**Hand-over after the visit: press brake for sheet-metal job shops**

Job shops that fold cabinets, ducts and brackets need a hydraulic press brake. They work far from any service base, so their own fitter must keep it running with hand tools. We expect to sell 300 a year.

**Work**
- Sheets are 2500 mm long. The hardest regular job is 3 mm mild steel (450 N/mm²) over the full length, with the angle within 1° from end to end. They want at least 700 kN at the tools.
- Short parts are often bent at one end: up to 100 kN, 500 mm off the middle. The ram must not bind.
- Eight bends a minute in 2 mm sheet.
- At least 75 mm open between punch and die, to lift parts out.
- Flanges 200 mm deep along the full length. Parts up to 1900 mm long must pass back between the uprights.
- A powered back stop for flanges of 30 to 480 mm, crossing that range within 5 s. Bend depth is also set from the operator's panel.
- One operator, with both hands on the sheet.

**Must fit**
- The shops' punches: Euro tang, 13 x 30 mm, with a safety groove 8 x 3.5 mm.
- Their table fixtures: 14 mm T-slots.
- Supply: 400 V three-phase, 25 A.
- Floor space 3.3 m wide and 2.1 m deep; the operator's panel may swing out beyond it. A duct crosses at 2.6 m.
- The hall crane lifts 6 t.

**Surroundings and safety**
- Indoors, 10 to 35 °C, with scale and grinding dust, two shifts.
- EN 12622 applies. Nobody may reach the tools from the sides or the rear while it runs, and the ram must not drop if a pipe fails.

## Design

**What the jobs ask of the machine**

Air bending takes about 1.42 × strength × t² × length / die opening. For 3 mm sheet in a 24 mm vee that is 1.42 × 450 × 9 × 2500 / 24 = 600 kN, so the 700 kN asked for sets the size. A 100 kN part 500 mm off the middle tilts the ram with 50 kN·m. Eight bends a minute leave 7.5 s for each.

**Force, frame and an even bend**

1. *Two cylinders, one on each upright.* A single central cylinder would need a crossbeam to carry 700 kN over a 2100 mm span, a moment of 700 × 2.1 / 4 = 368 kN·m. Two cylinders put the force straight into the side plates. With 160 mm bores at 200 bar they give 2 × 201 cm² × 200 bar = 804 kN.

2. *C-shaped side plates, 2100 mm apart.* Uprights outside the sheet would need no throat, but a 2500 mm span doubles the bed's bending sag, since (2500/2100)⁴ = 2. The throat is 255 mm deep. Behind it remain 830 x 45 mm of S355, which carry 402 kN at a lever of 670 mm: 52 N/mm² in bending plus 11 in tension. The throat's corners, of 110 mm radius, see an estimated 137. S355 bears that once, but a flame-cut edge only about 125 over 2 million strokes (EN 1993-1-9), which two shifts at eight a minute make in 260 days. Plates of 60 mm would lower it to 103 and add about 230 kg each; thickness, corner radius and edge finish must be worked out for a safe margin.

3. *Deep plates for ram and bed.* The ram is 50 mm thick and 1075 mm high. The bed is 50 mm thick and 745 mm high, under a table of 180 x 60 mm. At 800 kN the bed sags 5 × 320 × 2100⁴ / (384 × 210 000 × 3.0×10⁹) = 0.13 mm, and about 0.2 mm with shear. The ram adds roughly 0.13 mm. On the 600 kN job the total is near 0.25 mm, which opens the middle by 2 × 0.25 / 24 rad, or 1.2°. That is too much, so each of the 12 punch holders has a wedge of 1:50. Sliding it 11.7 mm either way shifts the punch by 0.23 mm.

4. *Cylinders pinned to the plates.* Each barrel straddles its plate with two lugs. Four 40 mm dowels take the thrust in double shear, and four M20 bolts only clamp. The lowest dowel takes an estimated 173 kN, which is 69 N/mm².

**Keeping the ram level without electronics**

5. *A torsion bar.* Separately controlled cylinders with position scales would also keep the ram level, but a shop's fitter cannot repair them with hand tools. Guides alone would have to hold 50 kN·m over 200 mm of liner, at least 250 kN. Instead, links and 252 mm arms, 1480 mm apart, join the ram to a 140 mm bar. Off-centre work puts 50 / 1.48 = 34 kN into each end's links and 8.5 kN·m into the bar. It twists 0.24° between the arms, so the ram tilts 0.7 mm per metre; the bar's bending between its bearings adds about 0.15. The guides' play of 0.2 mm over 200 mm allows 1.0.

6. *Stops inside the cylinders set the depth.* Each piston lands on a nut on an M85x4 screw. One shaft turns both screws through 44:1 worms, so the nuts move together and hold by themselves. A full landing force of 402 kN puts 78 N/mm² in the thread.

**Eight bends a minute from a small pump**

7. *Fall, press, lift.* A 16 cm³ pump at 1450 rpm gives about 22 l/min, which presses at 9 mm/s. Using it for the approach as well would take almost 8 s. So the ram falls under its weight at 70 mm/s, while prefill valves draw 84 l/min into each cylinder from the tank just below.

8. *Thick rods.* Rods of 145 mm leave only 36 cm² a side for lifting, so the same pump returns the ram at 51 mm/s. With 110 mm rods it would rise at 17 mm/s, and the bend would take over 9 s.

9. *Holding the ram.* Seated valves hold it at rest. A burst valve in each rod port shuts if a pipe fails, and a relief valve in each barrel limits the pressure shut in behind it.

**Gauging, and keeping people out**

10. *Back stop.* Two 25 x 10 mm ball screws, joined by a shaft and 1:1 mitre boxes, move an aluminium beam. At 900 rpm it travels 150 mm/s. The fingers' pivots lie above their stop faces, so the sheet's push holds them down.

11. *Access.* Fixed panels and interlocked gates close the sides, and a light beam watches the rear. A pedal leaves both hands free.

12. *Floor space.* The tank lies between the uprights, with the pump set behind it and the cabinet on the right side plate.

**How each family is made, at 300 machines a year**

- Side plates, bed and ram: flame-cut. Frame and ram are stress-relieved, and each is milled on the portal, so that its seats share one zero.
- Barrels: C45 blocks, bored and honed. Pistons: turned, hardened, ground and chromed.
- Glands, worm housings, gauge carriages, link brackets and pump bell: sand castings, with stock on the machined faces.
- Punch holders, 3600 a year: drop-forged, then milled.
- Punches and die: 42CrMo4, milled, hardened and ground.
- Hood, covers and cabinet: laser-cut and folded sheet. Guard frames: square tube.
- Cut edges that a hand can meet: broken by 0.5 mm on plate and 0.3 mm on sheet. Those that are drawn square are filed when the part is deburred.
- Bought: motors, pump, valves, fittings, seals, bearings, ball screws, switchgear and controller.

**Order of assembly**

1. Weld, relieve, machine and paint the frame; flush the tank.
2. Lay in the torsion bar and screw on the rails.
3. Build the cylinders, bolt them on, finish the dowel holes through lugs and plate together, and press in the dowels.
4. Bring in the ram from the front; join rods, guides and links.
5. Fit valves, pump set and pipes, then the depth drive.
6. Fit back gauge, die and punches.
7. Fit switches, cabinet, hood, guards and panel; wire, fill, bleed and make trial bends.

**Check against the brief**

| Target | Verdict |
|---|---|
| 700 kN | Met: 804 less 25 kN of back pressure (35 bar on the rod sides) = 779 kN |
| 2500 mm sheet | Met: die and punch line are 2500 mm |
| Angle within 1° | To be tested; it needs the wedges set |
| 100 kN, 500 mm off the middle | Not shown: nearly 0.9 against 1.0 mm/m by calculation, before bearing play. That play must be added up, and the bar thickened if the sum passes 1.0; then to be tested |
| 8 bends a minute | About 10 by calculation: 1.0 + 2.6 + 1.8 s, and 0.5 s dwell; to be tested |
| 75 mm open | Met: 87 mm with the top switch as set |
| 200 mm flanges, 1900 mm parts | Met: 255 mm, and about 2030 mm past the cables on the right upright |
| Back stop 30 to 480 mm in 5 s | Met: 22 to 541 mm between switches, 3.5 s |
| Depth set from the panel | Met, but slow |
| Punches, T-slots | Met: the holders seat a 13 x 30 mm tang, the clamps' 6.45 x 3 mm lip enters the 8 x 3.5 mm groove, and 14 mm slots run along the table's front and rear edges |
| Both hands on the sheet | Met: the ram is worked by a pedal |
| Dust, 10 to 35 °C, two shifts | To be tested, once the throat's corners and the stop threads are made fit for two shifts |
| 25 A supply | Met while running: about 18 A, or 21 A in a full-force stroke. The pump motor's direct start is to be tested |
| 3.3 x 2.1 m, under 2.6 m | Met with everything shut: 2.97 x 1.85 m, and 2.28 m with the ram up. Missed while gates and cabinet door are swung open: up to 3.65 x 2.2 m. The gates must slide to the rear instead, on rails to be laid out together with their new height, and the door needs a stay that stops it at 90° |
| 6 t | Estimated 5 t with oil; to be weighed |
| No reach from the sides | Missed: the gates end 1.24 m above the floor, about 0.2 m from the tools' ends, so an arm reaches over them. Gates and fixed panels must be taller, their upper and lower edges worked out from ISO 13857, then tested; on the right the bending chart, the ram switches' cables and, from 1.83 m up, the boom of the operator's panel must make way |
| No reach from the rear | Missed: a hand can pass over or under the single beam, 886 mm up. More beams must be added, their heights and their distance from the tools worked out from ISO 13855 and the stopping time, which is still to be measured |
| No drop if a pipe fails | Burst valves are fitted; to be tested |
| EN 12622 | Missed: the front has neither light curtain nor two-hand control. A curtain must be added, since both hands hold the sheet; its distance from the tools has to be worked out from the stopping time too |
| Own fitter | Met for routine work; a rod seal means taking the cylinder off, with its four tight dowels. Whether hand tools and the hall crane can do that isn't shown: it must be tried, and if it fails, the gland changed so that the seal comes out with the cylinder in place |

Trade-offs I accept:
- The depth stops move only 0.42 mm/s, so a 10 mm change takes 24 s.
- At 200 bar the pump needs 51 N·m before losses, and the motor is rated at 49. It is overloaded for the seconds of a full-force stroke, but 3.1 s of that in every 7.5 heat it like a steady 33 N·m before losses.
- The stop screws' thrust washers wear, and their plugs must then be reset.

The weak spots I don't accept:
- At full force the throat's corners see an estimated 137 N/mm², more than a flame-cut edge bears over 2 million strokes. They need the change named in point 2.
- Landing on the stops at full pressure every time leaves the screw threads almost no margin in fatigue: an amplitude of 39 N/mm² against an estimated 40. Screws and nuts need a thicker thread, its size worked out for a safe margin; it takes room in the pistons and barrels.

The model below still lacks these changes and those that the table calls for. It can't be released before they are made.

design.py (build123d, millimetres) builds the pieces and their assembly, and ends with product, the parts list, where each made piece names the folder of its shop programs. Its other words: bodies: what moves as one, the first standing still; joins: how the copies of a body hold; joints: a tree, each at 0 in the pose drawn; stops: copies that meet at the end of a range; loops: pins that close a linkage; couples: gears, screws, belts and cables; followers: pushed along until they touch; order: each copy with the way it comes from, and how far; show: about six seconds of the product at work; stands: false if it is held, hung or bolted down; mounted: what a wall, door or bench holds; beside: lies by the product; yearly: how many are made in a year; spec: the ratings, loads, sizes and flows of such a product; drives: what moves each axis; tools: tool points with their payload; harnesses: wires and cables with their ends, holds and runs, cut to length; fills: oil, gas, sand, potting or vacuum in a vessel, not drawn. Part 1 of 10:

FILE: design.py
"""Torsion bar hydraulic press brake, 800 kN x 2500 mm.

x runs along the bed, y = 0 is the bend line and the operator stands at +y, so his right hand is at -x.
Of each pair of copies the first is the right one."""

import math
from functools import cache

from build123d import *


SIDES = (-1, 1)  # right, left
TIGHT, SNUG = 0.02, 0.01  # interference of a pressed seat, and of a ball bearing's
SLIDING, RUNNING = 0.04, 0.06  # play of a shaft that is pushed in by hand, and of one that turns
CENTRE_R, CENTRE_DEPTH = 2.3, 4  # centre hole of 60 degrees
DRILL_POINT = 0.3  # of 118 degrees, in diameters
PLATE_BREAK, SHEET_BREAK = 0.5, 0.3  # chamfers on cut edges that a hand meets
O_RING_SEAT = 0.76  # depth of a groove in a face, in cords

# Frame
LENGTH = 2500
INNER_X, SIDE_T = 1050, 45
OUTER_X, SIDE_X = INNER_X + SIDE_T, INNER_X + SIDE_T / 2
REAR_Y, NOSE_Y, RIDGE_Y = -1085, -105, -617  # side plate: rear edge, upper front edge, start of the slope
SIDE_TOP, SIDE_REAR_TOP = 2000, 1930
THROAT, THROAT_LOW, THROAT_HIGH, THROAT_R = 255, 730, 1130, 110
LIFT_D, SIDE_LIFT = 60, (-1015, 1850)
BED_L, BED_T, BED_LOW = 2460, 50, 15
BED_LIFT_X = 700  # eye bolts, until the table is welded on
TABLE_TOP, TABLE_W, TABLE_T = 820, 180, 60  # width and thickness
SLOT_Z = TABLE_TOP - TABLE_T / 2
TIE_W, TIE_H, TIE_WALL, TIE_Y, TIE_Z = 60, 140, 5, -1010, 87
FOOT_W, FOOT_L, FOOT_T, FOOT_YS, FOOT_HOLE = 55, 125, 30, (-128, -1000), 32

# Tank
TANK_REAR, TANK_FRONT, TANK_LOW, TANK_TOP = -900, -540, 1600, 1890
TANK_WALL, TANK_TOP_T = 8, 10
TANK_Y = (TANK_REAR + TANK_FRONT) / 2
LID_X, LID_Y, LID_L, LID_W, LID_T, GASKET_T = 580, -785, 520, 210, 5, 2  # a cleaning lid on each side of the valve block
LID_HOLES = [(x, y) for x in (-245, -82, 82, 245) for y in (-90, 90)] + [(-245, 0), (245, 0)]
FILLER_AT = (-950, -780)
LEVEL_X, LEVEL_Z, LEVEL_PITCH = 690, 1824, 76  # the foot of its glass lies 100 above the strainer
DRAIN_AT = (690, -850)
BAFFLE_XS, BAFFLE_T, BAFFLE_H = (-130, LID_X), 5, 190  # the returns fall between the two; the left lid opens on both sides of its baffle
CONDUIT_Y, CONDUIT_D, CONDUIT_FROM, CONDUIT_TO = -860, 25, -900, 140

# Ram and its guides
STROKE, RAM_DOWN = 120, 20
RAM_UP = STROKE - RAM_DOWN
RAM_T, RAM_LOW, RAM_EAR, RAM_TOP, RAM_HALF, RAM_CHAMFER = 50, 1100, 1385, 2175, 935, 175
EAR_R = 80
RAM_LIFT = (610, 2105)
WINDOW_TOP, WINDOW_W, WINDOW_H, WINDOW_HOLES = 1260, 76, 70, [(-50, 0), (50, 0)]  # opening for the nut of the rod stud
RIB_L, RIB_W, RIB_H, RIB_Z = 1740, 60, 45, 1210
GUIDE_X, GUIDE_LOW, HOOK_H = 965, 1188, 210
RAIL_X, RAIL_T, RAIL_H, LINER_T, GIB_T = 1010, 30, 370, 5, 10
RAIL_FRONT = NOSE_Y + RAIL_T
PAD_Y = RAIL_FRONT + LINER_T
PAD_TOP, PAD_WELD_TOP, PAD_RELIEF = RAM_EAR - 4, RAM_EAR - 60, 4  # above its welds the pad stands clear of the ear's root and of the rod seat
HOOK_D, HOOK_W, HOOK_SCREW_X, GIB_SCREW_X = 80, 80, 20, 62
HOOK_ZS = (-72, 0, 72)
RAIL_ZS = (-150, -50, 50, 150)
RAIL_GREASE_X, GREASE_GROOVE_L = -46, 164
GUIDE_Z = GUIDE_LOW + HOOK_H / 2

# Cylinders; heights count from the mouth of the barrel
BARREL_Z, BARREL_W, BARREL_D, BARREL_H = 1535, 220, 210, 495
LUG_T, LUG_Y, LUG_H, LUG_R = 30, -200, 480, 10
LUG_SEAT_T, LUG_SEAT_RIM, LUG_LEAD = 43, 3, 3  # the side plate is milled to size, and left bare, under the lugs
LUG_GAP = LUG_SEAT_T + RUNNING
BARREL_BOLTS = [(-150, 145 + 100 * k) for k in range(4)]
BARREL_DOWELS = [(-160, z) for z in (35, 95, 195, 295)]  # they take the thrust and its tilting moment in double shear, and the bolts only clamp
BARREL_DOWEL_D, BARREL_DOWEL_L, BARREL_DOWEL_FLOOR = 40, 100, 46  # their holes end blind in the outer lug
BARREL_DOWEL_SEAT = BARREL_DOWEL_D - TIGHT
BORE, ROD, BORE_DEPTH = 160, 145, 430  # 2 x 201 cm2 x 200 bar = 804 kN
GLAND_D, GLAND_L, GLAND_T = 175, 100, 30
GLAND_GROOVE_D, GLAND_GROOVE_Z, GLAND_GROOVE_W, GLAND_CORD, BACKUP_T = 169.4, 49, 6.2, 3.5, 1.4  # ISO 3601-2 groove for an O-ring and one back-up ring
GLAND_HOLES, GLAND_JACKS = [(x, y) for x in (-82, 82) for y in (-78, 78)], [(s * 94, s * 45) for s in SIDES]
PORT_Y, ROD_PORT_Z, TOP_PORT_Z, ROD_PORT_DEPTH, BURST_VALVE_L = -66, 135, 415, 34, 16
BORE_LEAD = ROD_PORT_Z + 15  # the piston seal passes the rod port before the cone squeezes it
BYPASS_AT, BYPASS_D, BYPASS_SINK_D, BYPASS_SINK = (19 - BARREL_W / 2, -PORT_Y), 8, 20, 6  # gallery from the side of the rod relief valve up to the cylinder's top
HOOD_HOLES = [(x, z) for x in (-80, 80) for z in (70, 440)]
PISTON_Z, PISTON_L, HEAD_L = RAM_EAR + 10, 440, 100
SEAT_D, SEAT_R = 100, 300
HOLLOW_D, HOLLOW_FLOOR, HOLLOW_R, RING_THREAD, RING_PITCH, RING_L, RING_BOSS, RING_BOSS_D = 120, 200, 3.5, 130, 3, 50, 30, 118
BAND_ZS, PISTON_SEAL_Z, RING_LOCK_Z = (365, 412), 350, 422  # from the end of the rod
KEY_PIN_R, KEY_PIN_D, KEY_PIN_L, KEY_PIN_SINK = 51, 10, 280, 25
THRUST_BORE, THRUST_D, THRUST_T, THRUST_SINK = 102, 130, 10, 4  # a plain washer under the stop screw's collar: 280 kN at 55 N/mm2
STOP_THREAD, STOP_THREAD_L, STOP_PITCH, STOP_WAIST, STOP_SHANK, NUT_H = 85, 200, 4, 79.5, 90, 70  # M85x4 takes the whole 402 kN at 78 N/mm2
NUT_Z = PISTON_Z + PISTON_L - RING_L - RAM_DOWN - NUT_H
BARREL_TOP = BARREL_Z + BARREL_H
STOP_TIP = NUT_Z + 2 - BARREL_TOP

# Depth drive; heights count from the top of the barrel
HOUSING_REAR, HOUSING_H, LID_RIM_T, HOUSING_DRAFT = -120, 115, 12, 2.5
HOUSING_LID_T, LID_RIM_Y = 25, -75  # ahead of its thin rear rim the lid holds the stop screw down
HOUSING_BORE, WORM_BEARING, LID_SEAT, LID_SPIGOT, LID_BOSS_D, LID_BOSS_H, LID_GREASE_Y = 156, 47, 162, 19, 116, 30, -64
HOUSING_HOLES = [(x, y) for x in (-85, 85) for y in (-40, 40)]
HOUSING_ROOM, HOUSING_ROOM_H = (-68, 68, -98, 88, 20), 84  # cored, for even walls and for grease
MODULE, WHEEL_TEETH, HELIX, WHEEL_W, WHEEL_Z, WORM_Y = 3, 44, 4.8, 30, 66, -84
WHEEL_BORE, STOP_NECK, STOP_COLLAR, STOP_COLLAR_T, STOP_HUB, STOP_JOURNAL, STOP_END = 40, -58, THRUST_T - THRUST_SINK, 32, 95, 88, 125
STOP_FILLET = 5
STOP_BEARING_D, STOP_BEARING_H, STOP_RACE_T = 68, 19, 5  # roller thrust bearing 81208, 255 kN at rest, against the 134 kN with which the oil lifts the screw
STOP_BEARING_Z = WHEEL_Z + WHEEL_W / 2
PLUG_Z = STOP_BEARING_Z + STOP_BEARING_H
PLUG_THREAD, PLUG_PITCH, PLUG_H, PLUG_PILOT, PLUG_PILOT_H, PLUG_SKIRT = 80, 2, 56, 77, 8, 4  # heights from its face on the bearing
PLUG_PIN_D, PLUG_PIN_CIRCLE, PLUG_NUT_D, PLUG_NUT_H = 6, 60, 105, 15  # holes for a face spanner; lock nut KM16
LID_THREAD_END = PLUG_Z + PLUG_PILOT_H - HOUSING_H
WHEEL_PITCH_D = MODULE * WHEEL_TEETH / math.cos(math.radians(HELIX))
WORM_PITCH_D, WORM_L, WORM_SHOULDER, WORM_IN, WORM_OUT = 35.5, 50, 88, 152, 140
WORM_LEAD = math.pi * WHEEL_PITCH_D / WHEEL_TEETH
CROSS_D, CROSS_Z, COUPLING_X = 18, BARREL_TOP + WHEEL_Z, 920
COUPLING_D, COUPLING_L, COUPLING_GAP, COUPLING_SEAT = 50, 56, 1, 7
DEPTH_MOTOR_X, DEPTH_SHELF_Z = -550, CROSS_Z - 50

# Synchroniser
BAR_D, BAR_Y, BAR_Z, JOURNAL_D = 140, -335, 1580, 100
SADDLE_T, SADDLE_W, SADDLE_H, SADDLE_BOLT, CAP_H, CAP_T = 70, 250, 112, 98, 70, 60
SLEEVE_D, SLEEVE_RIM, SLEEVE_RIM_T, SLEEVE_GREASE_Z, BUSH_D, BUSH_L = 135, 175, 15, 7, 115, 80
ARM_X, ARM_T, ARM_HUB, ARM_TIP = 740, 50, 200, 90
PIN_Y, PIN_Z, PIN_D = -90, 1520, 40
ARM_L = math.hypot(PIN_Y - BAR_Y, PIN_Z - BAR_Z)
ARM_ANGLE = math.degrees(math.atan2(PIN_Z - BAR_Z, PIN_Y - BAR_Y))
LINK_L, LINK_W, LINK_T, LINK_GAP, PIN_HEAD_T = 220, 76, 20, 54, 8
ECCENTRIC_D, ECCENTRICITY, ECCENTRIC_RIM, ECCENTRIC_LOCK_X = 80, 3, 90, -5
RIM_FROM, RIM_TO, RIM_OPEN_Y, TOMMY_HOLES, TOMMY_D, TOMMY_DEPTH = 11, 26, 25, 8, 8, 6  # the eccentric's rim takes a pin spanner DIN 1810 B 80-90
EYE_D = 62 - 2 * TIGHT  # seat of a GE40 bearing
BRACKET_FACE, BRACKET_T, BRACKET_TIP = -RAM_T / 2 - PIN_Y, 20, -59
BRACKET_HOLES, BRACKET_DOWELS = ([(x, z) for x in (-70, 70) for z in zs] for zs in ((-54, 54), (0,)))
DOWEL_D, DOWEL_L = 16, 40  # they take the link's force into the ram

# Tooling. Euro punch: tang 13 x 30, the bend line 7 behind it
HOLDERS, HOLDER_PITCH, HOLDER_W, HOLDER_H, WEDGE_H, WEDGE_SLOPE = 12, 208, 150, 80, 12, 1 / 50
TANG_BACK, TANG_W, TANG_H, PUNCH_H, PUNCH_ANGLE, PUNCH_L = 7, 13, 30, 120, 86, 800
SHOULDER_Z, REBATE_H, HOLDER_SCREW_X, CLAMP_SCREW_Z = RAM_LOW - HOLDER_H, 40, 45, 44
HOLDER_XS = [(k - (HOLDERS - 1) / 2) * HOLDER_PITCH for k in range(HOLDERS)]
DIE = 85
DIE_VEES = ([(0, 50)], [(20, 16), (-22, 8)], [(0, 32)], [(22, 12), (-21, 24)])  # (place, opening) on top, rear, bottom, front
DIE_STOP_X, DIE_STOP_T, T_BOLT_X = 1160, 15, 24
DIE_SCREW_L = 110  # reaches the floor of the widest vee when that lies on its side
SUPPORT_X, SUPPORT_L, SUPPORT_BAR = 600, 500, 40
TICK_L, TICK_DEPTH, TICK_YS = 6, 0.3, range(25, SUPPORT_L, 10)

# Pump set and valves
PUMP_Z, MOTOR_PAD_T, MOTOR_X, BELL_L = 1758, 20, 70, 142
PUMP_Y, PUMP_X = TANK_REAR - MOTOR_PAD_T - 132, MOTOR_X - BELL_L
MOTOR_FEET = [(x, z) for x in (89, 89 + 178) for z in (-108, 108)]  # IEC 132M feet
PUMP_HALF, PUMP_PORT_X, MOTOR_GLAND = 44, -48, (170, -160)
JAW_HUB_D, JAW_HUB_L, JAW_SCREW_X = 65, 35, 20  # jaw coupling 28
MOTOR_KEY_TOP, PUMP_KEY_TOP, KEY_ROOM = 22, 11.5, 0.3  # DIN 6885 keys in shafts 38 and 18, from the axis
SIGHT_D, SIGHT_X, HOSE_FLANGE_T = 45, -68, 20
SIGHT_SEAT, SIGHT_LEDGE, SIGHT_GRIP = -84.5, 2, 11  # the grille stops on a ledge
HOSE_Y, SUCTION_X, SUCTION_BLOCK_L, SUCTION_PAD_D, SUCTION_PAD_T, SUCTION_PAD_OFF = -950, -665, 48, 125, 6, 16
STRAINER_X = SUCTION_X - SUCTION_BLOCK_L / 2
STRAINER_Z, SUCTION_SLOPE, SUCTION_REACH, SUCTION_SOCKET_L = TANK_LOW + 60, 30, 250, 24  # the strainer lies just off the floor, under the lid
BLOCK_AT, BLOCK_L, BLOCK_W, BLOCK_H = (-95, -750, TANK_TOP), 290, 120, 115
BLOCK_HOLES = [(x, y) for x in (100, 182) for y in (-45, 45)]
RELIEF_X, NG10_X = 40, 140
NG10_PORTS = {"P": (-16.7, 0), "A": (-1.6, -10.3), "B": (-1.6, 10.3), "T": (9.5, -23.8)}  # ISO 4401 NG10, from the middle of its screws
RELIEF_PORTS = {"P": (0, 0), "T": (0, -35), "X": (0, 22)}
RELIEF_HOLES = [(x, y) for x in (-27, 27) for y in (-40, 14)]
RETURNS = [(RELIEF_X, RELIEF_PORTS["T"][1]), (NG10_X + NG10_PORTS["T"][0], NG10_PORTS["T"][1])]
P_GALLERY_Z, CARTRIDGE_Z, APPROACH_X, SIDE_GALLERY_Y, RETURN_PLUG_Z = 75, 45, 256, -41, 35
TEST_PORTS = [(70, P_GALLERY_Z), (210, CARTRIDGE_Z)]
BALANCE_Y, BALANCE_SIDE_Z = 25, BLOCK_H - 19  # the counterbalance cavity in the top face, and its side port
PRESS_PORT, LIFT_PORT, GAUGE_PORT = (NG10_X + NG10_PORTS["B"][0], 60), (233, 22), (RELIEF_X, 95)  # on the front face
G14, G12, G1 = 13.16, 20.96, 33.25  # pipe threads
PIPE_D, PIPE_WALL, PIPE_R, FITTING_H, FITTING_SEAT = 16, 2, 40, 25, 29
PREFILL_L, PREFILL_W, FILL_D, FILL_Y = 90, 70, 38, -590
FILL_MOUTH = TANK_LOW + TANK_WALL + 2 * FILL_D  # above the sludge
FILL_X = SIDE_X - BARREL_W / 2 - PREFILL_L / 2
PIPE_X = FILL_X - PREFILL_L / 2 - FITTING_H
GAUGE_Y, GAUGE_Z, GAUGE_UNION_H, DIAL_Z = -495, 1608, 20, 37
PILOT_D, UNION_OFF, UNION_SEAT, PILOT_RUN, LEAK_AT = 8, 12, 17, 75, (-960, 1862)  # the remote adjuster's pilot and leak lines
RELEASE_PORT, RELEASE_H, RELEASE_SEAT, RELEASE_RUN, RELEASE_LANE, RELEASE_SLOPE, SADDLE_HOLE = 78.5, 21, 22, 75, -632, 20, 14  # the lines that open the prefill valves
RELEASE_X = SIDE_X - BARREL_W / 2 - RELEASE_PORT
RELEASE_TEE = BLOCK_AT[0] + BLOCK_L + RELEASE_H, BLOCK_AT[1] + NG10_PORTS["A"][1], TANK_TOP + CARTRIDGE_Z
SADDLE_SCREWS = [(x, RELEASE_LANE + SADDLE_HOLE) for x in (-700, -250, 450, 750)]  # set with sealant
CLAMP_Y, CLAMP_HALF, CLAMP_PLATE_T, CLAMP_HOLES, PILOT_CLAMP_X = -575, 19, 3, [(-13, 0), (13, 0)], -470  # pipe clamps

# Back gauge
UNIT_X, SCREW_Z, TUBE_Z, TUBE_D = 575, 576, 658, 50
TUBE_UP = TUBE_Z - SCREW_Z
TUBE_BORE, DIMPLE_D, DIMPLE_FLOOR = 34, 8.2, TUBE_D / 2 - 3
GAUGE_PLATE_T, END_PLATE_Y = 35, -850
BRACKET_Y, GAUGE_END = -BED_T / 2 - GAUGE_PLATE_T, END_PLATE_Y - GAUGE_PLATE_T
GAUGE_BRACKET_HOLES = [(x, z) for x in (-35, 35) for z in (-90, 150)]
CARRIAGE_Y, CARRIAGE_L, POST_IN, POST_D, POST_L, BOSS_LOW, BOSS_HIGH = -262, 150, 55, 30, 380, -66, 130
BALL_LEAD, GAUGE_FORWARD, TUBE_SEAT = 10, 40, TUBE_D - SLIDING - 2 * TIGHT
# At each end of the right carriage a pin passes an end switch OVERRUN before a buffer lands; 150 mm/s stops in 7.5
TRIP_X, TRIP_Z, TRIP_PIN_D, TRIP_PIN_L, TRIP_HOLE, OVERRUN, SENSOR_IN, SENSOR_GAP = 22, 42, 10, 60, 13, 12, 7.5, 1
BUFFER_D, BUFFER_LS = 20, {1: 25, -1: 10}  # front and rear
TRIP_TIPS = {end: CARRIAGE_L / 2 + length + OVERRUN + SENSOR_IN for end, length in BUFFER_LS.items()}
CARRIAGE_DRAFT, CARRIAGE_CORES, TUBE_BUSH_D, TUBE_BUSH_L, WIPER_D, WIPER_SEAT, BALL_NUT_L = 1.2, (50, 32), 56, 40, 60, 6, 70
END_PLATE_HALF, COLLAR_T, COLLAR_NECK = 35, 15, 50
COLLAR_Y, GAUGE_BACK = CARRIAGE_Y + CARRIAGE_L / 2 + GAUGE_FORWARD + BUFFER_LS[1], CARRIAGE_Y - CARRIAGE_L / 2 - END_PLATE_Y - BUFFER_LS[-1]
FRONT_BEARING_YS = COLLAR_Y + 2, BRACKET_Y
BALL_NUT_HOLES = [(25.5 * math.sin(math.radians(a)), 25.5 * math.cos(math.radians(a))) for a in (-45, 0, 45, 135, 180, 225)]  # ball nut 25
BEAM_L, BEAM_W, BEAM_H, BEAM_TOP = 1900, 100, 50, 850
BEAM_CAP_HOLES = [(0, -12), (0, -38)]
RING_NUT_H, POST_HEAD_T, POST_PITCH = 15, 12, 2
POST_SPIGOT = 20
FINGER_X, FINGER_Z, FINGER_ROD_Y, FINGER_L, FINGER_TAIL = 350, 890, -170, 75, -135
FINGER_NECK, FINGER_RISE, FINGER_HEAD = 45, 35, 10  # the pivot lies ahead of the rod, and above the sheet
FINGER_FLAT, FINGER_ARM_T, FINGER_SLOT = -90, 10, 10.2  # where the rod's flat begins, and the arm in the finger's fork
MITRE_Y, COVER_L, COVER_D, COVER_H = -935, 1260, 90, 88
GAUGE_SHAFT_D = 14
GAUGE_MOTOR_DROP, GAUGE_MOTOR_Y, PULLEY_D, PULLEY_Y = 290, -102, 37, -86
BELT_PITCH, PULLEY_TEETH, GROOVE_CIRCLE, SEAT_H = 5, 24, 36, 128
SEAT_HOLES = [(x, z) for x in (-85, 85) for z in (-40, 40)]
BRACKET_HALF, BELT_GUARD_HOLES = 55, [(GAUGE_PLATE_T / 2, z) for z in (-60, 0)]

# Hood, guards, cabinet, pendant
HOOD_X, HOOD_FRONT, HOOD_REAR, HOOD_LOW, HOOD_KNEE, HOOD_TOP, HOOD_RAKE, HOOD_T = 1258, 115, -180, 1270, 1480, 2205, 20, 2
HOOD_CHIN = HOOD_FRONT - (HOOD_KNEE - HOOD_LOW) * math.tan(math.radians(HOOD_RAKE))
HOOD_LIP, CHIN_WAY = HOOD_FRONT - 40, (0, HOOD_CHIN - HOOD_FRONT, HOOD_LOW - HOOD_KNEE)
HOOD_SEAM, HOOD_GAP, HOOD_RIB_Z, HOOD_RIB_L, HOOD_RIB_W, HOOD_RIB_D, HOOD_RIB_T = 600, 1, 1840, 700, 70, 25, 3
SEAM_HOLES = [(-15, z) for z in (-320, 0, 320)]
GUARD_Y, GUARD_Z, GUARD_H, GUARD_W, GATE_W, GUARD_TUBE, GATE_GAP, GATE_AJAR = -295, 802, 875, 380, 340, 30, 3, 8
GUARD_WALL, INTERLOCK_T, INTERLOCK_GAP = 3, 13, 1.5  # the magnet is on the gate's free stile, its switch on a stay from the table's end
INTERLOCK_Y = GUARD_Y + GUARD_TUBE / 2 + GATE_GAP + GATE_W
STAY_L = OUTER_X + GUARD_W - GUARD_TUBE - 2 * INTERLOCK_T - INTERLOCK_GAP - LENGTH / 2
STAY_T, STAY_WEB_Y, STAY_HOLES = 6, 16, [(-48, 0), (-20, 0)]
GUARD_SCREW_ZS, GATE_HINGE_ZS = (-330, 0, 330), (-318, 318)
RIVET_NUT_D, RIVET_NUT_L = 6, 10
CROSS_COLUMNS, CROSS_ROWS, CROSS_PITCH, CROSS_RISE, CROSS_SIZE, CROSS_ARM = 4, 15, 50, 48.5, 25, 7
HINGE_OFF, HINGE_SINK = 5, 3.5
CABINET_Y, CABINET_Z, CABINET_W, CABINET_H, CABINET_D, DOOR_D, SHEET, DOOR_AJAR = -830, 1247, 500, 680, 152, 20, 1.5, 5
CABINET_LIP = 20
DOOR_HINGE_ZS, LOCK_ZS, LOCK_IN = (-258, 258), (-225, 225), 45
PANEL_W, PANEL_H, PANEL_T, PANEL_OFF, PANEL_RISE = 440, 500, 2, 10, 67
CABINET_HOLES = [(u, v + PANEL_RISE) for u in (-205, 205) for v in (-235, 235)]
STRIP_US, STRIP_H, TOP_DECK, PENDANT_STRIP_U, GATE_STRIP_U = (-157, -112, -67, -22, 23, 68, 147), 80, 52, -48.5, 108  # terminal strips
ENTRY_US, ENTRY_Z, CABLE_D, CLIP_GAP = (*STRIP_US[2:6], GATE_STRIP_U), 945, 13, 3.5  # cables that come in through the side plate
CLIP_OFF = CLIP_GAP + CABLE_D / 2
SWITCH_CABLE_HOLE, GAUGE_CABLE_HOLE = (-290, 1390), (-820, 682)
DEPTH_CABLE_X = -660  # up the tank's front
GATE_CABLE_Z, THIN_CABLE_D, GROMMET_D, TABLE_CLIP_XS = 660, 6.4, 22, (-1180, -900, -380, 140, 660, 1180)
FLOOR_GLANDS, ROOF_GLAND = [(-226, 128), (-112, 85), (147, 85)], (-52, 66)  # along the wall, out from it
ISOLATOR_AT = (165, 100)
FRAME_EARTH_U = -139  # a stud in the side plate, through the cabinet's back
EARTH_RING = 6.2  # where a ring terminal lies on its stud, between two nuts
DIN_VS, DUCT_VS, DUCT_U, DIN_L = (176, 26, -225), (94, -42, -169), 205, 370
TRANSFORMER_AT, BOARD_AT, BOARD_L, BOARD_W, BOARD_T, BOARD_PITCH = (-135, -106), (55, -106), 160, 90, 1.6, (150, 74)
FUSE_AT = (41, 35)
BOARD_TERMINALS = {"J1": ["0V", "SAFE"], "J2": ["TOP_NC", "UP", "DOWN", "AUTO", "SPEED_NO"], "J3": ["0V", "Y4", "0V", "Y2", "0V", "Y1", "0V", "Y3"]}
PLATE_Y, PLATE_Z, PLATE_W, PLATE_H = -430, 1780, 400, 148  # bending chart
SWITCH_Y, SWITCH_ZS, LEVER_L, LEVER_OUT, LEVER_TRIP = -128, (1332, 1260), 58, 26, 30
DOG_X, DOG_Y, DOG_POST_ZS, DOG_LS = -OUTER_X - LEVER_OUT, -46, (1112, 1148), (120, 36)
DOG_HALF, DOG_BACK, DOG_RAMP, CAM_OFF, CAM_SIDES = 13, 10, 7, 3, (-1, 1)  # the two cams and rollers lie on opposite sides of the levers' plane, so each dog passes the other's roller
SPEED_TRIP, TOP_TRIP = 22, 92  # the ram's places as set: it slows with the punch 17 above the die, and stops 8 under the barrels' roofs
ROLLER_THROW = LEVER_L * math.sin(math.radians(LEVER_TRIP))
DOG_ZS = SWITCH_ZS[0] - ROLLER_THROW - SPEED_TRIP + DOG_LS[0] / 2 - DOG_RAMP, SWITCH_ZS[1] + ROLLER_THROW - TOP_TRIP - DOG_LS[1] / 2 + DOG_RAMP
BEAM_SENSOR = (-1052, 886)
PIVOT_OUT, PIVOT_Y, PIVOT_Z, BOOM_Z, BOOM_L, BOOM_ANGLE = 95, -748, 1780, 1875, 1195, 111
BOOM_W, BOOM_H, BOOM_R, BOOM_WALL, SOCKET, BOOM_SCREW_OFF = 60, 80, 18, 4, 40, -15
ELBOW_HALF = BOOM_W / 2 + 7
WALL_JOINT_HOLES = [(y, z) for y in (-38, 38) for z in (58, 20)]
PENDANT_TOP, PENDANT_W, PENDANT_H, PENDANT_D, HORN_H = 1537, 304, 405, 60, 87
PENDANT_HOLES = [(s * x, z) for s in SIDES for x, z in ((62, -10.5), (143, -130), (143, -330))]
PENDANT_TOP_HOLES = [(x, y) for x in (-44, 44) for y in (-12, 12)]
HANDLE_D, HANDLE_R, HANDLE_HALF = 16, 400, 100
HANDLE_PATH = [(-HANDLE_HALF - 4, 0, 2), (0, 0, -20), (HANDLE_HALF + 4, 0, 2)]
CONTROLLER_Z, BUTTON_XS, BUTTON_ZS, BUTTON_BACK = -135, (85, 0, -85), (-290, -355), 42
BUTTONS = [(x, z) for z in BUTTON_ZS for x in BUTTON_XS]
PEDAL_AT = (-992, 260, 0)
PEDAL_SLACK = [(-500, 45), (100, 45), (190, 110), (100, 175), (-200, 100), (-600, 70), (-980, 70)]  # its cable lies along the bed, and reaches the far end
PEDAL_STOP_Y, PEDAL_STOP_Z, PEDAL_TERMINALS = -34, 185, (0, -92, 30)

# Hole patterns that two pieces share
B5_CIRCLE, B5_SPIGOT, B14_CIRCLE, SAE_A_CIRCLE = 265, 230, 85, 106.4  # IEC 132 B5, IEC 71 B14, SAE A
NG10_PITCH, OUTLET_PITCH, INLET_PITCH = (46, 54), (22.2, 47.6), (26.2, 52.4)  # ISO 4401 NG10, flange ports 3/4 and 1
HOSE_FLANGE_PITCH, PREFILL_PITCH, FILL_PITCH = (56, 56), (50, 50), (56, 30)
WORM_CAP_CIRCLE, WORM_BOX_PITCH, COUPLING_PITCH, TORQUE_ARM_HOLE = 58, (60, 70), (30, 29), (44, 36)
MITRE_PITCH, POST_CIRCLE, ENCODER_CIRCLE = (46, 46), 66, 49
CONTROLLER_PITCH, TRANSFORMER_PITCH, DIN_SCREW_U, DUCT_PITCH, HORN_SCREW_X = (146, 190), (80, 70), 170, 400, 125
SENSOR_HOLES, INTERLOCK_HOLES, ADJUSTER_HOLES = [(-20, -20), (20, 20)], [(0, -20), (0, 20)], [(-32, 0), (32, 0)]
SWITCH_HOLES = [(-35, 10), (-91, -10)]
HINGE_SCREW_Z, DOOR_HINGE_HOLE, FOOT_HOLE_OUT, HANDLE_DROP = 16, 12, 30, 62
GATE_SCREW_ZS = [z + s * HINGE_SCREW_Z for z in GATE_HINGE_ZS for s in SIDES]

# Threads: pitch, clearance hole, cap head, counterbore, across flats, hexagon head, nut
METRIC = {3: (0.5, 3.4, 5.5, 6.5, 5.5, 2, 2.4), 4: (0.7, 4.5, 7, 8, 7, 2.8, 3.2), 5: (0.8, 5.5, 8.5, 10, 8, 3.5, 4.7), 6: (1, 6.6, 10, 11, 10, 4, 5.2),
          8: (1.25, 9, 13, 15, 13, 5.3, 6.8), 10: (1.5, 11, 16, 18, 16, 6.4, 8.4), 12: (1.75, 13.5, 18, 20, 18, 7.5, 10.8),
          16: (2, 17.5, 24, 26, 24, 10, 14.8), 20: (2.5, 22, 30, 33, 30, 12.5, 18), 24: (3, 26, 36, 40, 36, 15, 21.5)}
PITCH, CLEAR, CAP_HEAD, COUNTERBORE, FLATS, HEX_HEAD, NUT_HEIGHT = ({d: row[k] for d, row in METRIC.items()} for k in range(7))
CAVITY_10, CAVITY_STEPS = 22.23, ((20.4, 24), (15.87, 36))  # 7/8-14; diameter and depth of its bores
PITCH |= {G14: 1.337, G12: 1.814, G1: 2.309, CAVITY_10: 1.814}


# ---------------------------------------------------------------- features
# Each works on the open BuildPart. Across "x" a place is (y, z), across "y" (x, z), across "z" (x, y).

CUT = Mode.SUBTRACT
WAY = {"x": (1, 0, 0), "y": (0, 1, 0), "z": (0, 0, 1), "-x": (-1, 0, 0), "-y": (0, -1, 0), "-z": (0, 0, -1)}
CENTRE = [(0, 0)]


def across(axis, where):
    return {"x": Plane.YZ.offset(where), "y": Plane.XZ.offset(-where), "z": Plane.XY.offset(where)}[axis]


def grid(du, dv, u=0, v=0):
    """The corners of a rectangle du x dv about (u, v)."""
    return [(u + i * du / 2, v + j * dv / 2) for i in SIDES for j in SIDES]


def circle_of(count, d, start=45):
    return [(d / 2 * math.cos(a), d / 2 * math.sin(a)) for a in (math.radians(start + 360 * k / count) for k in range(count))]


def shifted(places, u, v):
    return [(a + u, b + v) for a, b in places]


def outline(corners):
    """A sketch through corners (u, v) or (u, v, radius)."""
    if sum(a[0] * b[1] - b[0] * a[1] for a, b in zip(corners, [*corners[1:], corners[0]])) < 0:
        corners = corners[::-1]
    with BuildSketch() as sketch:
        Polygon(*[c[:2] for c in corners], align=None)
        for u, v, radius in (c for c in corners if len(c) == 3 and c[2]):
            fillet(sketch.vertices().sort_by_distance((u, v, 0))[0], radius)
    return sketch.sketch


def oblong(u0, u1, v0, v1, radius=0):
    return outline([(u0, v0, radius), (u1, v0, radius), (u1, v1, radius), (u0, v1, radius)])


def symmetric(half):
    """Corners at positive u, followed by their mirror images."""
    return [*half, *[(-c[0], *c[1:]) for c in half[::-1]]]


def prism(axis, section, start, end, mode=Mode.ADD):
    section = outline(section) if isinstance(section, list) else section
    extrude(across(axis, min(start, end)) * section, abs(end - start), dir=WAY[axis], mode=mode)


def block(x0, x1, y0, y1, z0, z1, mode=Mode.ADD):
    with Locations(((x0 + x1) / 2, (y0 + y1) / 2, (z0 + z1) / 2)):
        Box(abs(x1 - x0), abs(y1 - y0), abs(z1 - z0), mode=mode)


def boss(axis, d, start, end, places=CENTRE, mode=Mode.ADD):
    with BuildSketch() as rounds:
        with Locations(*places):
            Circle(d / 2)
    prism(axis, rounds.sketch, start, end, mode)


def bore(axis, d, start, end, places=CENTRE):
    boss(axis, d, start, end, places, CUT)


def slots(axis, length, width, angle, start, end, places=CENTRE, mode=CUT):
    with BuildSketch() as ovals:
        with Locations(*places):
            SlotOverall(length, width, rotation=angle)
    prism(axis, ovals.sketch, start, end, mode)


def hexagon(axis, flats, start, end, places=CENTRE, mode=Mode.ADD):
    with BuildSketch() as heads:
        with Locations(*places):
            RegularPolygon(flats / 2, 6, major_radius=False)
    prism(axis, heads.sketch, start, end, mode)


def drill_point(d):
    """The cone that a twist drill leaves under a blind hole."""
    Cone(0, d / 2, 0.3 * d, align=(Align.CENTER, Align.CENTER, Align.MAX), mode=CUT)


def tapped(axis, d, face, depth, places=CENTRE):
    """Blind threads; the core hole runs three pitches on. depth has the sign of the way in."""
    bore(axis, d, face, face + depth, places)
    bore(axis, round(d - PITCH[d], 1), face, face + depth + math.copysign(3 * PITCH[d], depth), places)


def counterbored(axis, d, face, back, places=CENTRE):
    """Holes from face to back that sink a cap screw's head 1 under the face."""
    bore(axis, CLEAR[d], face, back, places)
    bore(axis, COUNTERBORE[d], face, face + math.copysign(d + 1, back - face), places)


def turned(axis, profile, mode=Mode.ADD):
    """Revolves corners (radius, place along the axis)."""
    plane = {"x": Plane.YX, "y": Plane.XY, "z": Plane.XZ}[axis]
    revolve(plane * outline(profile), Axis((0, 0, 0), WAY[axis]), mode=mode)


def groove(axis, inner, outer, start, end):
    turned(axis, [(inner / 2, start), (outer / 2, start), (outer / 2, end), (inner / 2, end)], CUT)


def o_ring_grooves(axis, inner, cord, face, way, places=CENTRE):
    """Grooves in a face for O-rings inner x cord; way is the sign of the way in."""
    with BuildSketch() as rings:
        with Locations(*places):
            Circle(inner / 2 + cord)
            Circle(inner / 2 - 1, mode=CUT)
    prism(axis, rings.sketch, face, face + way * round(O_RING_SEAT * cord, 1), CUT)


def face_edges(part, *ways):
    """The edges of the outermost faces that look those ways."""
    axes = [Axis((0, 0, 0), WAY.get(way, way)) for way in ways]
    return [edge for axis in axes for face in part.faces().filter_by(axis).group_by(axis)[-1] for edge in face.edges()]


def folded(path, t, radius=None):
    """The section of a bent sheet: one face follows path, the metal lies to its left."""
    radius, points = radius or t, [Vector(*p) for p in path]
    ways = [(b - a).normalized() for a, b in zip(points, points[1:])]
    face, back = [], []
    for point, before, after in zip(points, [ways[0], *ways], [*ways, ways[-1]]):
        turn = before.cross(after).Z
        behind = point + Vector(-before.Y - after.Y, before.X + after.X) * (t / (1 + before.dot(after)))
        radii = (0, 0) if abs(turn) < 1e-9 else (radius + t, radius) if turn > 0 else (radius, radius + t)
        face.append((point.X, point.Y, radii[0]))
        back.append((behind.X, behind.Y, radii[1]))
    return face + back[::-1]


def tray(w, h, depth, t):
    """A sheet w x h on z = 0 with four walls bent up. The corners have a relief and a seam of 0.5."""
    for axis, half, other in (("y", w / 2, h / 2), ("x", h / 2, w / 2)):
        prism(axis, folded([(-half, depth), (-half, 0), (half, 0), (half, depth)], t), 2 * t - other + 1, other - 2 * t - 1)
        reach = other - (0 if axis == "y" else t + 0.5)
        for s in SIDES:
            prism(axis, oblong(s * (half - t), s * half, 2 * t + 1, depth), -reach, reach)


def bent_tube(points, d, wall, radius):
    """Sweeps a tube, or a rod if wall is 0, along points with bends of one radius."""
    with BuildLine() as path:
        FilletPolyline(*points, radius=radius)
    with BuildSketch(Plane(points[0], z_dir=Vector(points[1]) - Vector(points[0]))) as section:
        Circle(d / 2)
        if wall:
            Circle(d / 2 - wall, mode=CUT)
    sweep(section.sketch, path.wire())


def handed(side):
    """Pieces are drawn as the left one; this mirrors the open part into the right one."""
    if side < 0:
        mirror(about=Plane.YZ, mode=Mode.REPLACE)


# ---------------------------------------------------------------- standard parts

def shank(d, length):
    tip = min(0.12 * d, 0.6)
    return [(0, -length), (d / 2 - tip, -length), (d / 2, tip - length), (d / 2, 0)]


def chamfered_hexagon(flats, height):
    edge = 0.062 * flats
    hexagon("z", flats, 0, height)
    turned("z", [(0, 0), (0.49 * flats, 0), (0.58 * flats, edge), (0.58 * flats, height - edge), (0.49 * flats, height), (0, height)], Mode.INTERSECT)


@cache
def make_cap_screw(d, length):
    with BuildPart() as screw:
        turned("z", [*shank(d, length), (CAP_HEAD[d] / 2, 0), (CAP_HEAD[d] / 2, 0.9 * d), (CAP_HEAD[d] / 2 - 0.09 * d, d), (0, d)])
        hexagon("z", 0.8 * d, 0.45 * d, d, mode=CUT)
    return screw.part


@cache
def make_hex_bolt(d, length):
    with BuildPart() as bolt:
        chamfered_hexagon(FLATS[d], HEX_HEAD[d])
        turned("z", [*shank(d, length), (0, 0)])
    return bolt.part


@cache
def make_button_screw(d, length):
    head = (1.9 if d < 6 else 1.75) * d
    with BuildPart() as screw:
        turned("z", [*shank(d, length), (head / 2, 0), (head / 2, 0.1 * d), (0.38 * head, 0.37 * d), (0.21 * head, 0.55 * d), (0, 0.55 * d)])
        hexagon("z", 0.6 * d, 0.2 * d, d, mode=CUT)
    return screw.part


@cache
def make_tapping_screw(length):
    with BuildPart() as screw:
        turned("z", [(0, -length), (0.4, -length), (2.1, 3.4 - length), (2.1, 0), (4, 0), (4, 2), (2.6, 3.5), (0, 3.5)])
        for angle in (0, 90):
            slots("z", 4, 1, angle, 1.6, 3.5)
    return screw.part


@cache
def make_stud(d, length, socket=False):
    with BuildPart() as stud:
        turned("z", [*shank(d, length), (0, 0)])
        if socket:
            hexagon("z", d / 2, -0.45 * d, 0, mode=CUT)
    return stud.part


@cache
def make_square_screw(d, length):
    """DIN 479."""
    with BuildPart() as screw:
        turned("z", [*shank(d, length), (0, 0)])
        prism("z", oblong(-d / 2 - 0.5, d / 2 + 0.5, -d / 2 - 0.5, d / 2 + 0.5, 2), 0, d)
    return screw.part


@cache
def make_nut(d):
    with BuildPart() as nut:
        chamfered_hexagon(FLATS[d], NUT_HEIGHT[d])
        bore("z", d, 0, NUT_HEIGHT[d])
    return nut.part


def make_lock_nut(d):
    """ISO 7040; its collar holds the nylon ring."""
    r, neck = FLATS[d] / 2, NUT_HEIGHT[d]
    with BuildPart() as nut:
        add(make_nut(d))
        turned("z", [(d / 2, neck), (0.94 * r, neck), (0.8 * r, neck + 0.3 * d), (d / 2, neck + 0.3 * d)])
    return nut.part


def make_ring_nut(d, outer, height, slot):
    """With four slots for a hook spanner."""
    with BuildPart() as nut:
        boss("z", outer, 0, height)
        bore("z", d, 0, height)
        with PolarLocations(outer / 2, 4):
            Box(slot, slot, 2 * height, mode=CUT)
    return nut.part


@cache
def make_ring(inner, outer, height, edge=0):
    """Washers, bushes, guide bands, spacers, lengths of tube and the rings of bearings."""
    with BuildPart() as ring:
        boss("z", outer, 0, height)
        bore("z", inner, 0, height)
        if edge:
            chamfer(ring.edges().filter_by(GeomType.CIRCLE), edge)
    return ring.part


def make_lip_seal(heel, lip, width):
    """Its heel fills the groove's width; its lip is drawn free, into the face that it presses on."""
    waist = (heel + lip) / 4
    with BuildPart() as seal:
        turned("z", [(heel / 2, 0), (waist, 0), (lip / 2, 0.35 * width), (lip / 2, 0.65 * width), (waist, width), (heel / 2, width)])
    return seal.part


def make_o_ring(inner, cord):
    with BuildPart() as ring:
        Torus((inner + cord) / 2, cord / 2)
    return ring.part


def make_dowel(d, length):
    with BuildPart() as pin:
        boss("z", d, 0, length)
        chamfer(pin.edges().filter_by(GeomType.CIRCLE), 0.6)
    return pin.part


def make_key(width, height, length):
    """DIN 6885 A, along x, standing on z = 0."""
    with BuildPart() as key:
        slots("z", length, width, 0, 0, height, mode=Mode.ADD)
    return key.part


@cache
def make_knob_screw(d, length, knob):
    """A star knob on its threaded stud."""
    with BuildPart() as screw:
        turned("z", [*shank(d, length), (0.22 * knob, 0), (0.22 * knob, 0.25 * knob), (knob / 2, 0.3 * knob), (knob / 2, 0.65 * knob, 0.1 * knob), (0, 0.65 * knob)])
        bore("z", 0.25 * knob, 0, knob, circle_of(7, 1.1 * knob, 20))
    return screw.part


def motor_body(d, length, cowl, fins, skip=()):
    """A finned induction motor along +x from x = 0: shield, ribbed frame, and fan cowl with its grille."""
    core, start = 0.82 * d, 0.21 * d
    boss("x", core, 0, length - cowl)
    with BuildSketch() as ribs:
        for angle in (360 * (k + 0.5) / fins for k in range(fins)):
            if not any(low < angle < high for low, high in skip):
                with Locations(Rot(0, 0, angle) * Pos((core + d) / 4 - 2, 0)):
                    Rectangle((d - core) / 2 + 2, d / 65)
    prism("x", ribs.sketch, start, length - cowl)
    turned("x", [(0, length - cowl), (d / 2, length - cowl), (d / 2, length, 0.12 * d), (0, length)])
    for k in range(1, 5):
        groove("x", 0.16 * k * d, (0.16 * k + 0.08) * d, length - 3, length)


# ---------------------------------------------------------------- frame and tank

def make_side_plate(side):
    """Its origin is on the floor, under the bend line."""
    out, half, crest = side * SIDE_T / 2, SIDE_T / 2, BARREL_Z + LUG_H
    with BuildPart() as plate:
        prism("x", [(REAR_Y, 0), (-48, 0), (-48, 100), (-BED_T / 2, 115), (-BED_T / 2, THROAT_LOW), (-THROAT, THROAT_LOW, THROAT_R), (-THROAT, THROAT_HIGH, THROAT_R),
                    (NOSE_Y, THROAT_HIGH), (NOSE_Y, crest), (LUG_Y + 20, crest), (LUG_Y + 5, SIDE_TOP), (RIDGE_Y, SIDE_TOP), (REAR_Y, SIDE_REAR_TOP)], -half, half)
        bore("x", LIFT_D, -half, half, [SIDE_LIFT])
        free = [e for e in face_edges(plate, "x", "-x") if round(e.center().Y) not in (NOSE_Y, -BED_T / 2) and e.center().Z < SIDE_TOP + 1]  # not the seats of rail, cylinder and bed
        chamfer(free, PLATE_BREAK)
        for s in SIDES:
            block(s * LUG_SEAT_T / 2, s * half, LUG_Y - LUG_SEAT_RIM, NOSE_Y, BARREL_Z - LUG_SEAT_RIM, crest, CUT)
        bore("x", CLEAR[20], -half, half, shifted(BARREL_BOLTS, 0, BARREL_Z))
        bore("x", BARREL_DOWEL_SEAT, -half, half, shifted(BARREL_DOWELS, 0, BARREL_Z))
        tapped("y", 12, NOSE_Y, -24, [(0, THROAT_HIGH + RAIL_H / 2 + z) for z in RAIL_ZS])
        tapped("x", 8, out, -side * 18, [(GUARD_Y + GUARD_TUBE / 2, GUARD_Z + z) for z in GUARD_SCREW_ZS])
        tapped("x", 4, -out, side * 10, shifted(SENSOR_HOLES, *BEAM_SENSOR))
        if side < 0:
            tapped("x", 8, out, 18, [(CABINET_Y - u, CABINET_Z + v) for u, v in CABINET_HOLES] + shifted(WALL_JOINT_HOLES, PIVOT_Y, PIVOT_Z))
            tapped("x", 6, out, 14, shifted(ADJUSTER_HOLES, GAUGE_Y, GAUGE_Z) + [(CABINET_Y - FRAME_EARTH_U, ENTRY_Z)])
            tapped("x", 4, out, 10, [(SWITCH_Y + y, z + v) for z in SWITCH_ZS for y, v in SWITCH_HOLES])
            tapped("x", 3, out, 7, grid(PLATE_W - 14, PLATE_H - 14, PLATE_Y, PLATE_Z))
            entries = [(CABINET_Y - u, ENTRY_Z) for u in ENTRY_US] + [GAUGE_CABLE_HOLE]
            bore("x", 23.5, -half, half, entries)
            bore("x", 25, half - 12, half, entries)  # M25 x 1.5 for glands
            bore("x", GROMMET_D, -half, half, [SWITCH_CABLE_HOLE])
            bore("x", 20, -half, half, [(GAUGE_Y + s * UNION_OFF, GAUGE_Z) for s in SIDES])
    return plate.part


def make_bed_plate():
    """Its origin is on the floor, under its middle."""
    with BuildPart() as bed:
        block(-BED_L / 2, BED_L / 2, -BED_T / 2, BED_T / 2, BED_LOW, TABLE_TOP - TABLE_T)
        chamfer([e for e in face_edges(bed, "y", "-y") if e.center().Z < TABLE_TOP - TABLE_T - 1], PLATE_BREAK)  # all but the edge under the table
        tapped("y", 12, -BED_T / 2, 24, [p for s in SIDES for p in shifted(GAUGE_BRACKET_HOLES, s * UNIT_X, SCREW_Z)])
        tapped("y", 8, -BED_T / 2, 18, shifted(SEAT_HOLES, -UNIT_X, SCREW_Z - GAUGE_MOTOR_DROP))
        tapped("z", 20, TABLE_TOP - TABLE_T, -36, [(s * BED_LIFT_X, 0) for s in SIDES])
    return bed.part

def make_table():
    edge = TABLE_W / 2
    slot = [(edge - 24, 12), (edge - 15, 12), (edge - 15, 7), (edge - PLATE_BREAK, 7), (edge, 7 + PLATE_BREAK)]  # T-slot 14
    upper = [*slot, (edge, TABLE_T / 2 - 1), (edge - 1, TABLE_T / 2)]
    with BuildPart() as table:
        prism("x", symmetric([(y, -z) for y, z in reversed(upper)] + upper), -LENGTH / 2, LENGTH / 2)
        for s in SIDES:
            tapped("x", 16, s * LENGTH / 2, -s * 30)  # eye bolts
            tapped("x", 8, s * LENGTH / 2, -s * 16, shifted(STAY_HOLES, 0, GUARD_Z - SLOT_Z))
    return table.part


def make_rear_tie():
    with BuildPart() as tie:
        prism("x", oblong(-TIE_W / 2, TIE_W / 2, -TIE_H / 2, TIE_H / 2, 8), -INNER_X, INNER_X)
        prism("x", oblong(TIE_WALL - TIE_W / 2, TIE_W / 2 - TIE_WALL, TIE_WALL - TIE_H / 2, TIE_H / 2 - TIE_WALL, 3), -INNER_X, INNER_X, CUT)
        bore("z", 6, -TIE_H / 2, 0)  # vent
    return tie.part


def make_foot():
    with BuildPart() as foot:
        prism("z", [(0, -FOOT_L / 2), (FOOT_W - 10, -FOOT_L / 2), (FOOT_W, 10 - FOOT_L / 2), (FOOT_W, FOOT_L / 2 - 10), (FOOT_W - 10, FOOT_L / 2), (0, FOOT_L / 2)], -FOOT_T / 2, FOOT_T / 2)
        bore("z", 20, -FOOT_T / 2, FOOT_T / 2, [(FOOT_HOLE_OUT, FOOT_HOLE)])  # anchor
        bore("z", 16, -FOOT_T / 2, FOOT_T / 2, [(FOOT_HOLE_OUT, -FOOT_HOLE)])  # M16 levelling screw
    return foot.part


def make_tank_trough():
    """Floor and both long walls; the side plates close its ends."""
    half, high = (TANK_FRONT - TANK_REAR) / 2, TANK_TOP - TANK_TOP_T - TANK_LOW
    with BuildPart() as trough:
        prism("x", folded([(-half, high), (-half, 0), (half, 0), (half, high)], TANK_WALL, 12), -INNER_X, INNER_X)
        bore("y", FILL_D + 0.2, -half, 0, [(STRAINER_X, PUMP_Z - TANK_LOW)])
        bore("y", 10, -half, 0, [(LEVEL_X, LEVEL_Z - TANK_LOW + s * LEVEL_PITCH / 2) for s in SIDES])
        bore("z", 22, 0, TANK_WALL, shifted([DRAIN_AT], 0, -TANK_Y))
        bore("y", G14, 0, half, shifted([LEAK_AT], 0, -TANK_LOW))
    return trough.part


def make_tank_baffle():
    """A weir between the returns and what draws from the tank."""
    half = (TANK_FRONT - TANK_REAR) / 2 - TANK_WALL
    with BuildPart() as baffle:
        prism("x", symmetric([(half - 25, 0), (half - 0.5, 25), (half - 0.5, BAFFLE_H)]), 0, BAFFLE_T)
    return baffle.part


def make_tank_top():
    half = (TANK_FRONT - TANK_REAR) / 2
    lid_y, block_x, block_y = LID_Y - TANK_Y, BLOCK_AT[0], BLOCK_AT[1] - TANK_Y
    with BuildPart() as top:
        block(-INNER_X, INNER_X, -half - 8, half, -TANK_TOP_T, 0)
        for lid_x in (-LID_X, LID_X):
            prism("z", oblong(lid_x - LID_L / 2 + 30, lid_x + LID_L / 2 - 30, lid_y - LID_W / 2 + 30, lid_y + LID_W / 2 - 30, 20), -TANK_TOP_T, 0, CUT)
        free = face_edges(top, "z") + [e for e in face_edges(top, "-z") if e.center().Y < half - 1]
        chamfer([e for e in free if abs(e.center().X) < INNER_X - 1], PLATE_BREAK)  # all but the welded edges
        bore("z", 8, -TANK_TOP_T, 0, [hole for s in SIDES for hole in shifted(LID_HOLES, s * LID_X, lid_y)])
        bore("z", 6, -TANK_TOP_T, 0, shifted(SADDLE_SCREWS, 0, -TANK_Y))
        bore("z", 10, -TANK_TOP_T, 0, shifted(BLOCK_HOLES, block_x, block_y))
        bore("z", 18, -TANK_TOP_T, 0, shifted(RETURNS, block_x, block_y))
        bore("z", G1, -TANK_TOP_T, 0, shifted([FILLER_AT], 0, -TANK_Y))
        bore("z", FILL_D + 8, -TANK_TOP_T, 0, [(s * FILL_X, FILL_Y - TANK_Y) for s in SIDES])
    return top.part


def make_tank_lid():
    with BuildPart() as lid:
        prism("z", oblong(-LID_L / 2, LID_L / 2, -LID_W / 2, LID_W / 2, 10), 0, LID_T)
        chamfer(face_edges(lid, "z"), PLATE_BREAK)
        bore("z", CLEAR[8], 0, LID_T, LID_HOLES)
    return lid.part


def make_lid_gasket():
    with BuildPart() as gasket:
        prism("z", oblong(-LID_L / 2, LID_L / 2, -LID_W / 2, LID_W / 2, 10), 0, GASKET_T)
        prism("z", oblong(30 - LID_L / 2, LID_L / 2 - 30, 30 - LID_W / 2, LID_W / 2 - 30, 20), 0, GASKET_T, CUT)
        bore("z", CLEAR[8], 0, GASKET_T, LID_HOLES)
    return gasket.part


def make_return_pipe():
    return make_ring(18, 22, 200)  # ends under the oil


def make_motor_conduit():
    return make_ring(CONDUIT_D - 3, CONDUIT_D, CONDUIT_TO - CONDUIT_FROM)


def make_drain_boss():
    return make_ring(G12, 40, 16, 0.5)


def make_drain_valve():
    with BuildPart() as valve:
        boss("z", G12, 0, 14)
        hexagon("z", 27, -14, 0)
        turned("z", [(0, -14), (13, -14), (17, -24), (17, -50), (13, -60), (0, -60)])
        hexagon("z", 27, -74, -60)
        boss("z", 18, -88, -74)
        boss("x", 12, -38, 0, [(0, -37)])
        slots("x", 56, 16, 0, -46, -38, [(0, -37)], Mode.ADD)  # butterfly handle, shut
        bore("z", 14, -22, 14)
    return valve.part


def make_filler_breather():
    with BuildPart() as filler:
        turned("z", [(10, -10), (G1 / 2, -10), (G1 / 2, 0), (24, 0), (24, 14), (38, 14), (38, 48, 8), (0, 48), (0, 30), (10, 30)])
    return filler.part


def make_level_gauge():
    with BuildPart() as gauge:
        prism("y", oblong(-20, 20, -LEVEL_PITCH / 2 - 16, LEVEL_PITCH / 2 + 16, 8), -18, 0)
        slots("y", LEVEL_PITCH - 24, 18, 90, -18, -15)
        bore("y", 10.5, -18, 0, [(0, s * LEVEL_PITCH / 2) for s in SIDES])
    return gauge.part


def make_motor_pad():
    """Its origin is on the tank wall, level with the motor's flange."""
    with BuildPart() as pad:
        prism("y", oblong(55, 301, -136, 122, 6), -MOTOR_PAD_T, 0)
        bore("y", 10, -MOTOR_PAD_T, 0, MOTOR_FEET)
    return pad.part


def make_suction_pad():
    """Its origin is on the tank's wall, in the port."""
    with BuildPart() as pad:
        boss("z", SUCTION_PAD_D, 0, SUCTION_PAD_T, [(SUCTION_PAD_OFF, 0)])
        bore("z", FILL_D - 4, 0, SUCTION_PAD_T)
    return pad.part


def make_suction_block():
    """Its origin is the middle of its flange face."""
    wall, port = TANK_REAR - SUCTION_PAD_T - HOSE_Y, STRAINER_X - SUCTION_X
    with BuildPart() as elbow:
        block(-SUCTION_BLOCK_L, 0, -42, wall, -42, 42)
        bore("x", 25, port, 0)
        bore("y", 32, -14, wall, [(port, 0)])
        tapped("x", 8, 0, -18, grid(*HOSE_FLANGE_PITCH))
    return elbow.part


def suction_line():
    """From the suction block through the tank's wall, and down to the strainer."""
    out, drop = LID_Y - TANK_REAR, STRAINER_Z - PUMP_Z
    return [(0, 0, 0), (0, out, 0), (-drop / math.tan(math.radians(SUCTION_SLOPE)), out, drop), (SUCTION_REACH, out, drop)], FILL_D, 2, 2 * FILL_D


def make_suction_pipe():
    with BuildPart() as pipe:
        bent_tube(*suction_line())
    return pipe.part
